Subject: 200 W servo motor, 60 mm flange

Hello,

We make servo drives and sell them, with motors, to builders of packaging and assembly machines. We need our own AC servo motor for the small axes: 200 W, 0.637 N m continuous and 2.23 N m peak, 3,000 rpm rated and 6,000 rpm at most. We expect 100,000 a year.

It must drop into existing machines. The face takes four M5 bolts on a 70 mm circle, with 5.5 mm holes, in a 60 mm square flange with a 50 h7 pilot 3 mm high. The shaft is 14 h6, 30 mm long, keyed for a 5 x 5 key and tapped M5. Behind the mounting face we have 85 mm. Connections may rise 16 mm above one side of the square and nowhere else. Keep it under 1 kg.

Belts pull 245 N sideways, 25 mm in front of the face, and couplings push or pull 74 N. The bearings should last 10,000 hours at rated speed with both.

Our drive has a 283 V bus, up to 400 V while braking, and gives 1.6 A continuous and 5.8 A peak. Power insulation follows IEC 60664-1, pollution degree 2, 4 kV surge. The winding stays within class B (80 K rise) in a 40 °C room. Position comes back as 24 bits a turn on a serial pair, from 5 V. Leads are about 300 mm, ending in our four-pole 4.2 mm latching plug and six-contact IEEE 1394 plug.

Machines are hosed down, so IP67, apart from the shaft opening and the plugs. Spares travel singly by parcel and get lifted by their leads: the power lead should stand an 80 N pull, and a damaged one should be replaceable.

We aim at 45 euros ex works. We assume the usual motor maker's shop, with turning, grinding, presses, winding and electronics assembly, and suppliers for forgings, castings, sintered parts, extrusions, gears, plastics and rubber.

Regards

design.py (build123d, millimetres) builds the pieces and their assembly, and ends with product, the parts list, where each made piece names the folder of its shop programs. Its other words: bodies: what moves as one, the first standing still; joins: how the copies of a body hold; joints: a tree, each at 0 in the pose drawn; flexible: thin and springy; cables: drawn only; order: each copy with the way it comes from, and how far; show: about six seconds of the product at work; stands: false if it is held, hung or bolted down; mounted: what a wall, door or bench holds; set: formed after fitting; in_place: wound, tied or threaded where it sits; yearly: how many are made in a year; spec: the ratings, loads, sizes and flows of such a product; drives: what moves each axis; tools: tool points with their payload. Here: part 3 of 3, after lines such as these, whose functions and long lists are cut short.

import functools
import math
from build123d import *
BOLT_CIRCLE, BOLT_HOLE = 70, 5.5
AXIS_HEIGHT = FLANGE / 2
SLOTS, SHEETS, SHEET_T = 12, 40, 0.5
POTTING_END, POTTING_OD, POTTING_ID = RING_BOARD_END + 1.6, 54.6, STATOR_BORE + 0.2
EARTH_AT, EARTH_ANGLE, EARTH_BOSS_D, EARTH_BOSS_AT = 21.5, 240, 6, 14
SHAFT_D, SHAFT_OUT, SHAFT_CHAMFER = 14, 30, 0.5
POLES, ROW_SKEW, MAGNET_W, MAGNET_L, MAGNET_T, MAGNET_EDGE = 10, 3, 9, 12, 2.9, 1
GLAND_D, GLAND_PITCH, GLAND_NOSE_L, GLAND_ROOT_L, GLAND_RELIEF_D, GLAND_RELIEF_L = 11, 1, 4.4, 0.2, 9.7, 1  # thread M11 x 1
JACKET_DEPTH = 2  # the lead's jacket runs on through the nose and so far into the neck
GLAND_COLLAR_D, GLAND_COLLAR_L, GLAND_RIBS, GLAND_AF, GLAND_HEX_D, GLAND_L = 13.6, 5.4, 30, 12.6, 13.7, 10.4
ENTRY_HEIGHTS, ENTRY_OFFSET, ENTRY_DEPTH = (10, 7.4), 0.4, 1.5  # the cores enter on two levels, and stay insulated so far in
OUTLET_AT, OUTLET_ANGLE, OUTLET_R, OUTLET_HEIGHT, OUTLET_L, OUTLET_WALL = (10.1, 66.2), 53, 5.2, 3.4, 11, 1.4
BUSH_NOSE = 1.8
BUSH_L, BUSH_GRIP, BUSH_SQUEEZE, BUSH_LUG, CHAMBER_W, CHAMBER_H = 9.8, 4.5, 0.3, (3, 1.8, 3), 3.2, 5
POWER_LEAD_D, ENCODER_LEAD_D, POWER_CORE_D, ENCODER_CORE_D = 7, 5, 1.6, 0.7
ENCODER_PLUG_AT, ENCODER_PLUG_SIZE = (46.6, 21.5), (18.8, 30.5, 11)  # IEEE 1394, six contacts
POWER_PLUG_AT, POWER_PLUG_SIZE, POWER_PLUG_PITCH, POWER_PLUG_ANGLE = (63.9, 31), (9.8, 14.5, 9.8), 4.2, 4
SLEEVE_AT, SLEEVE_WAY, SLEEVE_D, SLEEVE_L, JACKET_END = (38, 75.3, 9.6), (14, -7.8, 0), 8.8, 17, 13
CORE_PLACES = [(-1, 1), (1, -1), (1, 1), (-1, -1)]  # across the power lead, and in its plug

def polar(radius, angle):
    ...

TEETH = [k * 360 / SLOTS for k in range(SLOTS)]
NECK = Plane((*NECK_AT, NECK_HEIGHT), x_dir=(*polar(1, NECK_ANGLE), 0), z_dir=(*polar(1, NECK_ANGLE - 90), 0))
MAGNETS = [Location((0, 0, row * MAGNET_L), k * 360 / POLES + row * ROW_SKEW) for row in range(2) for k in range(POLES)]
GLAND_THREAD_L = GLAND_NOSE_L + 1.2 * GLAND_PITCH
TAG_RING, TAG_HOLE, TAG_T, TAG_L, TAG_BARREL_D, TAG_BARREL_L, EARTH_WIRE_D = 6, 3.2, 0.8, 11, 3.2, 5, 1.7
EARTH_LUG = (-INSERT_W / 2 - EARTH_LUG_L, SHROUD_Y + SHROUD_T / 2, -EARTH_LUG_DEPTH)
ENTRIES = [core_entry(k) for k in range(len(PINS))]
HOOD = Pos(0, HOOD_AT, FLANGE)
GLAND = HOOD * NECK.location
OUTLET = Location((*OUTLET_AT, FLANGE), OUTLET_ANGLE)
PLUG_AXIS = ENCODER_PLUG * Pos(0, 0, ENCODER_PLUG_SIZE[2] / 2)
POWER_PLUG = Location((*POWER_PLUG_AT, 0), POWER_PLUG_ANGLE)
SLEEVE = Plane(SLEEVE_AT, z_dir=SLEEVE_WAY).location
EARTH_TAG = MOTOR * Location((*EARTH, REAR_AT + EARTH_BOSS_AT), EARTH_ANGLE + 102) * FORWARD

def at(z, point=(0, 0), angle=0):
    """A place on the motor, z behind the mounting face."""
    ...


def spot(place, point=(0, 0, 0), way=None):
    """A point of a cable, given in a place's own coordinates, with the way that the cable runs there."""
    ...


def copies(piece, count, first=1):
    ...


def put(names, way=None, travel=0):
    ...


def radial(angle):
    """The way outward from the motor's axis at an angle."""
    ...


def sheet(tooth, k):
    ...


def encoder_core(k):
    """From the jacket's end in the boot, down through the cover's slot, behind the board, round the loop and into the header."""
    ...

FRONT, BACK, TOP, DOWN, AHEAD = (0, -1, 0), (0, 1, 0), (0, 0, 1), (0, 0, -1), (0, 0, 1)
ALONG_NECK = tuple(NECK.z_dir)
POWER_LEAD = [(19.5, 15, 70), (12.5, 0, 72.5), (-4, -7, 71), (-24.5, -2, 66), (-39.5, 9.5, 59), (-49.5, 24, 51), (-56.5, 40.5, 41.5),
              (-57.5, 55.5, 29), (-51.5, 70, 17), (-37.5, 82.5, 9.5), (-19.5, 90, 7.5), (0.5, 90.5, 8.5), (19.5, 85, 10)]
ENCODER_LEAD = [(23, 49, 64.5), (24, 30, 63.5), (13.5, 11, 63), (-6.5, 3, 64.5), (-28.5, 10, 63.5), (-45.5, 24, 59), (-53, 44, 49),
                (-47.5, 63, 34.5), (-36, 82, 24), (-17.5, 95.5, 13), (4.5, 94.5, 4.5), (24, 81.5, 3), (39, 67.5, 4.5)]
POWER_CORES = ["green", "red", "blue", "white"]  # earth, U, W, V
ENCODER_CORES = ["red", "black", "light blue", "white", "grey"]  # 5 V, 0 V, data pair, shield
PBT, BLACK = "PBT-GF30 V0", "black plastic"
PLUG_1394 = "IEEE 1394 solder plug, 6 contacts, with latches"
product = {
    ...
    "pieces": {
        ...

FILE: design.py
        "Hood gasket": {"folder": "hood_gasket", "material": "rubber NBR", "finish": "black rubber"},
        "Power hood": {"folder": "power_hood", "material": PBT, "finish": BLACK,
                       "threads": [{"male": True, "d": GLAND_D, "pitch": GLAND_PITCH, "from": list(NECK.offset(GLAND_RELIEF_L).origin), "to": list(NECK.offset(GLAND_NOSE_L).origin)}]},
        "Hood screw": {"bought": "ISO7045 M2x10", "finish": "blackened steel"},
        "Gland seal": {"folder": "gland_seal", "material": "rubber NBR", "finish": "black rubber"},
        "Gland nut": {"folder": "gland_nut", "material": PBT, "finish": BLACK,
                      "threads": [{"male": False, "d": GLAND_D, "pitch": GLAND_PITCH, "from": [0, 0, 0], "to": [0, 0, GLAND_THREAD_L]}]},
        "Outlet cap": {"folder": "outlet_cap", "material": PBT, "finish": BLACK},
        "Outlet bush": {"folder": "outlet_bush", "material": "rubber NBR", "finish": "black rubber"},
        "Outlet screw": {"bought": "thread-forming screw for plastics, 2.2 x 8, pan head", "material": "steel", "finish": "blackened steel", "grams": 0.3,
                         "threads": [{"male": True, "d": 2.2, "pitch": -0.98, "from": [0, 0, 0], "to": [0, 0, -8]}]},
        "Encoder plug": {"bought": PLUG_1394, "material": "PBT", "finish": "#858b88 plastic", "grams": 7},
        "Encoder plug shell": {"bought": PLUG_1394, "material": "steel, nickel plated", "finish": "nickel", "grams": 0.5},
        "Encoder plug nose": {"bought": PLUG_1394, "material": "PBT", "finish": BLACK, "grams": 0.5},
        "Encoder plug contact": {"bought": PLUG_1394, "material": "phosphor bronze", "finish": "gold", "grams": 0.02},
        "Encoder plug latch": {"bought": PLUG_1394, "material": "stainless steel", "finish": "bright steel", "grams": 0.03},
        "Power plug": {"bought": "latching crimp plug, 4 poles, 4.2 mm pitch, 600 V 9 A", "material": "nylon", "finish": "#f1efe6 plastic", "grams": 2.5},
        "Shrink sleeve": {"bought": f"heat-shrink sleeve 9 / 3, {SLEEVE_L} long", "material": "polyolefin", "finish": "black rubber", "grams": 0.4},
    },
    "bodies": {
        "stator": ["Front bracket-1"],
        "rotor": ["Shaft-1", "Rotor yoke-1", *copies("Magnet", 2 * POLES), "Magnet wrap-1", "Front bearing inner ring-1", "Rear bearing inner ring-1", "Shim-1", "Encoder hub-1", "Hub screw-1", "Code disc-1"],
    },

    # The screws that are not listed here have a locking patch
    "joins": [
        *([sheet(t, k), sheet(t, k + 1), "press"] for t in range(SLOTS) for k in range(SHEETS - 1)),  # each dimple in the next sheet's pit, pressed home in the die
        *([sheet(t, SHEETS // 2), sheet(t + 1, SHEETS // 2), "weld"] for t in range(SLOTS)),  # a row of laser spots in each outer groove, after winding, listed as one
        *([sheet(t, SHEETS // 2), "Frame-1", "glue"] for t in range(SLOTS)),  # a shrink fit on the whole ring, wet with retaining compound
        *([name, "Frame-1", "glue"] for name in ("Front bracket-1", "Rear bracket-1")),  # anaerobic sealant on the spigot and the joint face
        *([name, "Potting-1", "glue"] for piece in ("Front insulator", "Rear insulator", "Coil") for name in copies(piece, SLOTS)),
        *([name, "Potting-1", "glue"] for name in ("Frame-1", "Connection board-1", *copies("Slot liner", 2 * SLOTS), *(sheet(t, 0) for t in range(SLOTS)))),
        *([name, "Connection board-1", "stake"] for name in copies("Rear insulator", SLOTS)),
        *([name, other, how] for k, name in enumerate(copies("Terminal pin", 2 * SLOTS))
          for other, how in ((f"Rear insulator-{k // 2 + 1}", "press"), (f"Coil-{k // 2 + 1}", "solder"), ("Connection board-1", "solder"))),
        ["Power socket-1", "Connection board-1", "solder"],
        ["Power socket-1", "Rear bracket-1", "glue"],  # bedded in silicone sealant, which shuts the notch
        ["Plug insert-1", "Power socket-1", "press"],  # sprung contacts that grip the pins and can be unplugged
        ["Plug insert-1", "Power hood-1", "snap"],
        *([name, "Bearing retainer-1", "glue"] for name in copies("Retainer screw", 3)),  # thread locker
        *([name, "Front bracket-1", "glue"] for name in copies("Retainer screw", 3)),  # sealant under the head and along the shank, which shuts the hole
        *([name, "Frame-1", "press"] for name in copies("Dowel", 2)),  # m6 pins that are tight in reamed holes, drawn at their nominal size
        ["Rotor yoke-1", "Shaft-1", "press"],
        ["Front bearing inner ring-1", "Shaft-1", "press"],
        ["Rear bearing inner ring-1", "Shaft-1", "press"],
        *([name, other, "glue"] for name in copies("Magnet", 2 * POLES) for other in ("Rotor yoke-1", "Magnet wrap-1")),
        ["Hub screw-1", "Shaft-1", "glue"],  # thread locker
        ["Code disc-1", "Encoder hub-1", "glue"],
        ["Fixed slit-1", "Encoder support-1", "glue"],
        ["Encoder LED-1", "Encoder support-1", "glue"],
        ["Encoder LED-1", "LED socket-1", "press"],  # sprung contacts that grip the leads and let the board lift off
        *([name, "Encoder board-1", "solder"] for name in ("LED socket-1", "Detector-1", "Encoder header-1")),
    ],
    "joints": [{"name": "shaft", "type": "hinge", "on": "stator", "moves": "rotor", "at": [0, 0, AXIS_HEIGHT], "axis": list(FRONT)}],
    "drives": [{"joint": "shaft", "by": ["Coil-1", "Magnet-1"], "rated": 0.637, "peak": 2.23, "speed": 36000, "brake": False}],
    "tools": [{"on": "Shaft-1", "at": [0, -25, AXIS_HEIGHT], "payload_kg": 25}],  # the rated radial load of 245 N
    # Power rail: three phases from the amplifier's 283 V bus (400 V while braking), 1.6 A rated and 5.8 A peak. They run through the 600 V 9 A
    #   power plug, the 0.5 mm2 cores, the 600 V 8 A insert and socket, and the connection board to four coils a phase, joined in star.
    # Earth: the green core, the long pin, and a 0.75 mm2 wire, crimped at both ends, to the tag under its own screw in the rear bracket.
    # Encoder rail: 5 V, 0.1 A from the amplifier, through the encoder plug, lead and header to the encoder board, whose
    #   regulator gives 3.3 V to the LED, the detector and the controller; the position returns on the RS-485 pair,
    #   which a TVS array clamps at the header.
    # The controller's comparators count the disc's lines, and its two converters sample sine and cosine together: 11 + 13 bits.
    # There is no brake or fan; fuses, overload protection and the stop circuit (safe torque off) are in the amplifier.
    "cables": [
        {"d": POWER_LEAD_D, "finish": "black rubber", "through": [
            spot(GLAND, (0, 0, -JACKET_DEPTH), AHEAD), spot(GLAND, (0, 0, GLAND_L), AHEAD), *(["stator", list(p)] for p in POWER_LEAD),
            spot(SLEEVE, way=AHEAD), spot(SLEEVE, (0, 0, JACKET_END), AHEAD)]},
        *({"d": POWER_CORE_D, "finish": f"{colour} plastic", "through": [
            spot(GLAND, (2 * (k // 2) - 1, (-1) ** k, -JACKET_DEPTH), DOWN), *(spot(HOOD * ENTRIES[k], (0, 0, -depth), DOWN) for depth in (ENTRY_DEPTH / 3, ENTRY_DEPTH))]} for k, colour in enumerate(POWER_CORES)),
        *({"d": POWER_CORE_D, "finish": f"{colour} plastic", "through": [
            *(spot(SLEEVE, (1.1 * x, 1.1 * z, along), AHEAD) for along in (JACKET_END, SLEEVE_L - 0.5)),
            spot(POWER_PLUG, (x * POWER_PLUG_PITCH / 2, POWER_PLUG_SIZE[1] - 3.5, (POWER_PLUG_SIZE[2] + z * POWER_PLUG_PITCH) / 2), FRONT)]} for (x, z), colour in zip(CORE_PLACES, POWER_CORES)),
        {"d": EARTH_WIRE_D, "finish": "green plastic", "through": [
            spot(HOOD * Pos(1, 0, 0), EARTH_LUG, (-1, 0, 0)),
            *(spot(at(POTTING_END + 2.2, polar(EARTH_AT + 1, a))) for a in range(45, -56, -25)),  # long enough to be screwed down with the bracket off
            spot(EARTH_TAG, (TAG_L - 1, 0, TAG_BARREL_D / 2), (-1, 0, 0))]},
        {"d": ENCODER_LEAD_D, "finish": "black rubber", "through": [
            spot(OUTLET, (0, BUSH_GRIP - OUTLET_L / 2, OUTLET_HEIGHT), FRONT), spot(OUTLET, (0, -OUTLET_L / 2 - BUSH_NOSE, OUTLET_HEIGHT), FRONT),
            *(["stator", list(p)] for p in ENCODER_LEAD), spot(PLUG_AXIS, (0, ENCODER_PLUG_SIZE[1], 0), FRONT), spot(PLUG_AXIS, (0, ENCODER_PLUG_SIZE[1] - 3.5, 0), FRONT)]},
        *({"d": ENCODER_CORE_D, "finish": f"{colour} plastic", "through": encoder_core(k)} for k, colour in enumerate(ENCODER_CORES)),
    ],
    "order": [
        *({"group": f"tooth {t + 1}", "steps": [
            put(sheet(t, 0)), *(put(sheet(t, k), BACK, 2) for k in range(1, SHEETS)),
            put(f"Front insulator-{t + 1}", FRONT, 6), put(f"Rear insulator-{t + 1}", BACK, 6), put(copies("Terminal pin", 2, 2 * t + 1), BACK, 6),
            *(put(f"Slot liner-{2 * t + 1 + k}", radial(TEETH[t] + way), 6) for k, way in enumerate((-90, 90))),
            {"put": [f"Coil-{t + 1}"], "in_place": "wound"}]} for t in range(SLOTS)),
        {"group": "rear end", "steps": [
            put("Rear bracket-1"), put("Earth tag-1", FRONT, 18), put("Earth screw-1", FRONT, 22), put("Wave washer-2", FRONT, 20), put("Wave washer-1", FRONT, 20), put("Bearing O-ring-1", FRONT, 12)]},
        {"group": "front end", "steps": [
            put("Shaft-1"), put("Rotor yoke-1", BACK, 50), *(put(f"Magnet-{k + 1}", radial(place.orientation.Z), 5) for k, place in enumerate(MAGNETS)),
            {"put": ["Magnet wrap-1"], "in_place": "wound"}, put("Bearing retainer-1", FRONT, 45),
            put(["Front bearing inner ring-1", "Front bearing outer ring-1"], FRONT, 45), put(["Rear bearing inner ring-1", "Rear bearing outer ring-1"], BACK, 20),
            put("Front bracket-1", FRONT, 50), put(copies("Retainer screw", 3), FRONT, 20)]},
        {"group": "optics", "steps": [put("Encoder support-1"), put("Encoder LED-1", FRONT, 14), put("Fixed slit-1", BACK, 6)]},
        {"group": "encoder board", "steps": [put("Encoder board-1"), put("Detector-1", FRONT, 5), put("LED socket-1", FRONT, 5), put("Encoder header-1", BACK, 5)]},
        {"group": "power lead", "steps": [put("Power hood-1"), put("Plug insert-1", DOWN, 14), put("Gland seal-1", ALONG_NECK, 6), put("Gland nut-1", ALONG_NECK, 12)]},
        put("@tooth 1"), *(put(f"@tooth {t + 1}", BACK, 36) for t in range(1, SLOTS)),
        put("Frame-1", FRONT, 30), put("Connection board-1", BACK, 6), put("Power socket-1", BACK, 10), {"put": ["Potting-1"], "in_place": "poured"},
        put("Dowel-1", FRONT, 8), put("Dowel-2", BACK, 8), put("@rear end", BACK, 20), put("@front end", FRONT, 50),
        put(copies("Washer", 4), FRONT, 8), put(copies("Body screw", 4), FRONT, 48),
        put("@optics", BACK, 8), put("Shim-1", BACK, 10), put("Encoder hub-1", BACK, 16), put("Hub screw-1", BACK, 14), put("Code disc-1", BACK, 6),
        put(copies("Support screw", 3), BACK, 16), put("@encoder board", BACK, 6), put(copies("Encoder screw", 3), BACK, 18),
        put("Cover O-ring-1", BACK, 14), put("Encoder cover-1", BACK, 18), put(copies("Cover screw", 4), BACK, 26),
        put("Outlet bush-1", TOP, 5), put("Outlet cap-1", TOP, 12), put(copies("Outlet screw", 2), TOP, 15),
        put("Hood gasket-1", TOP, 8), put("@power lead", TOP, 14), put(copies("Hood screw", 2), TOP, 20),
        # Sleeve and plugs are fitted to the leads beforehand
        put("Shrink sleeve-1", tuple(Vector(SLEEVE_WAY).normalized()), 20), put("Power plug-1", FRONT, 10),
        put(["Encoder plug-1", "Encoder plug shell-1", "Encoder plug nose-1", *copies("Encoder plug contact", 6), *copies("Encoder plug latch", 2)], FRONT, 10),
    ],
    "show": [{"move": {"shaft": 90}, "seconds": 0.8}, {"move": {"shaft": -90}, "seconds": 1}, {"move": {"shaft": 360}, "seconds": 1.4},
             {"move": {"shaft": 2160}, "seconds": 2.8, "steady": True}],
    "stands": False,
    "mounted": ["Front bracket-1"],
    "spec": {
        "grams": 800, "volts": 200, "watts": 200, "ip": 67,  # the shaft's opening and the two plugs are not sealed
        "mates": [["Front bracket-1", f"PCD {BOLT_CIRCLE}"], ["Shaft-1", "M5"]],
        "loads": [{"on": "Shaft-1", "newtons": 245, "way": [0, 0, -1], "at": [0, -25, AXIS_HEIGHT]},
                  {"on": "Shaft-1", "newtons": 74, "way": list(BACK), "at": [0, -SHAFT_OUT, AXIS_HEIGHT]},
                  {"joint": "shaft", "newton_metres": 2.23}],
    },
}
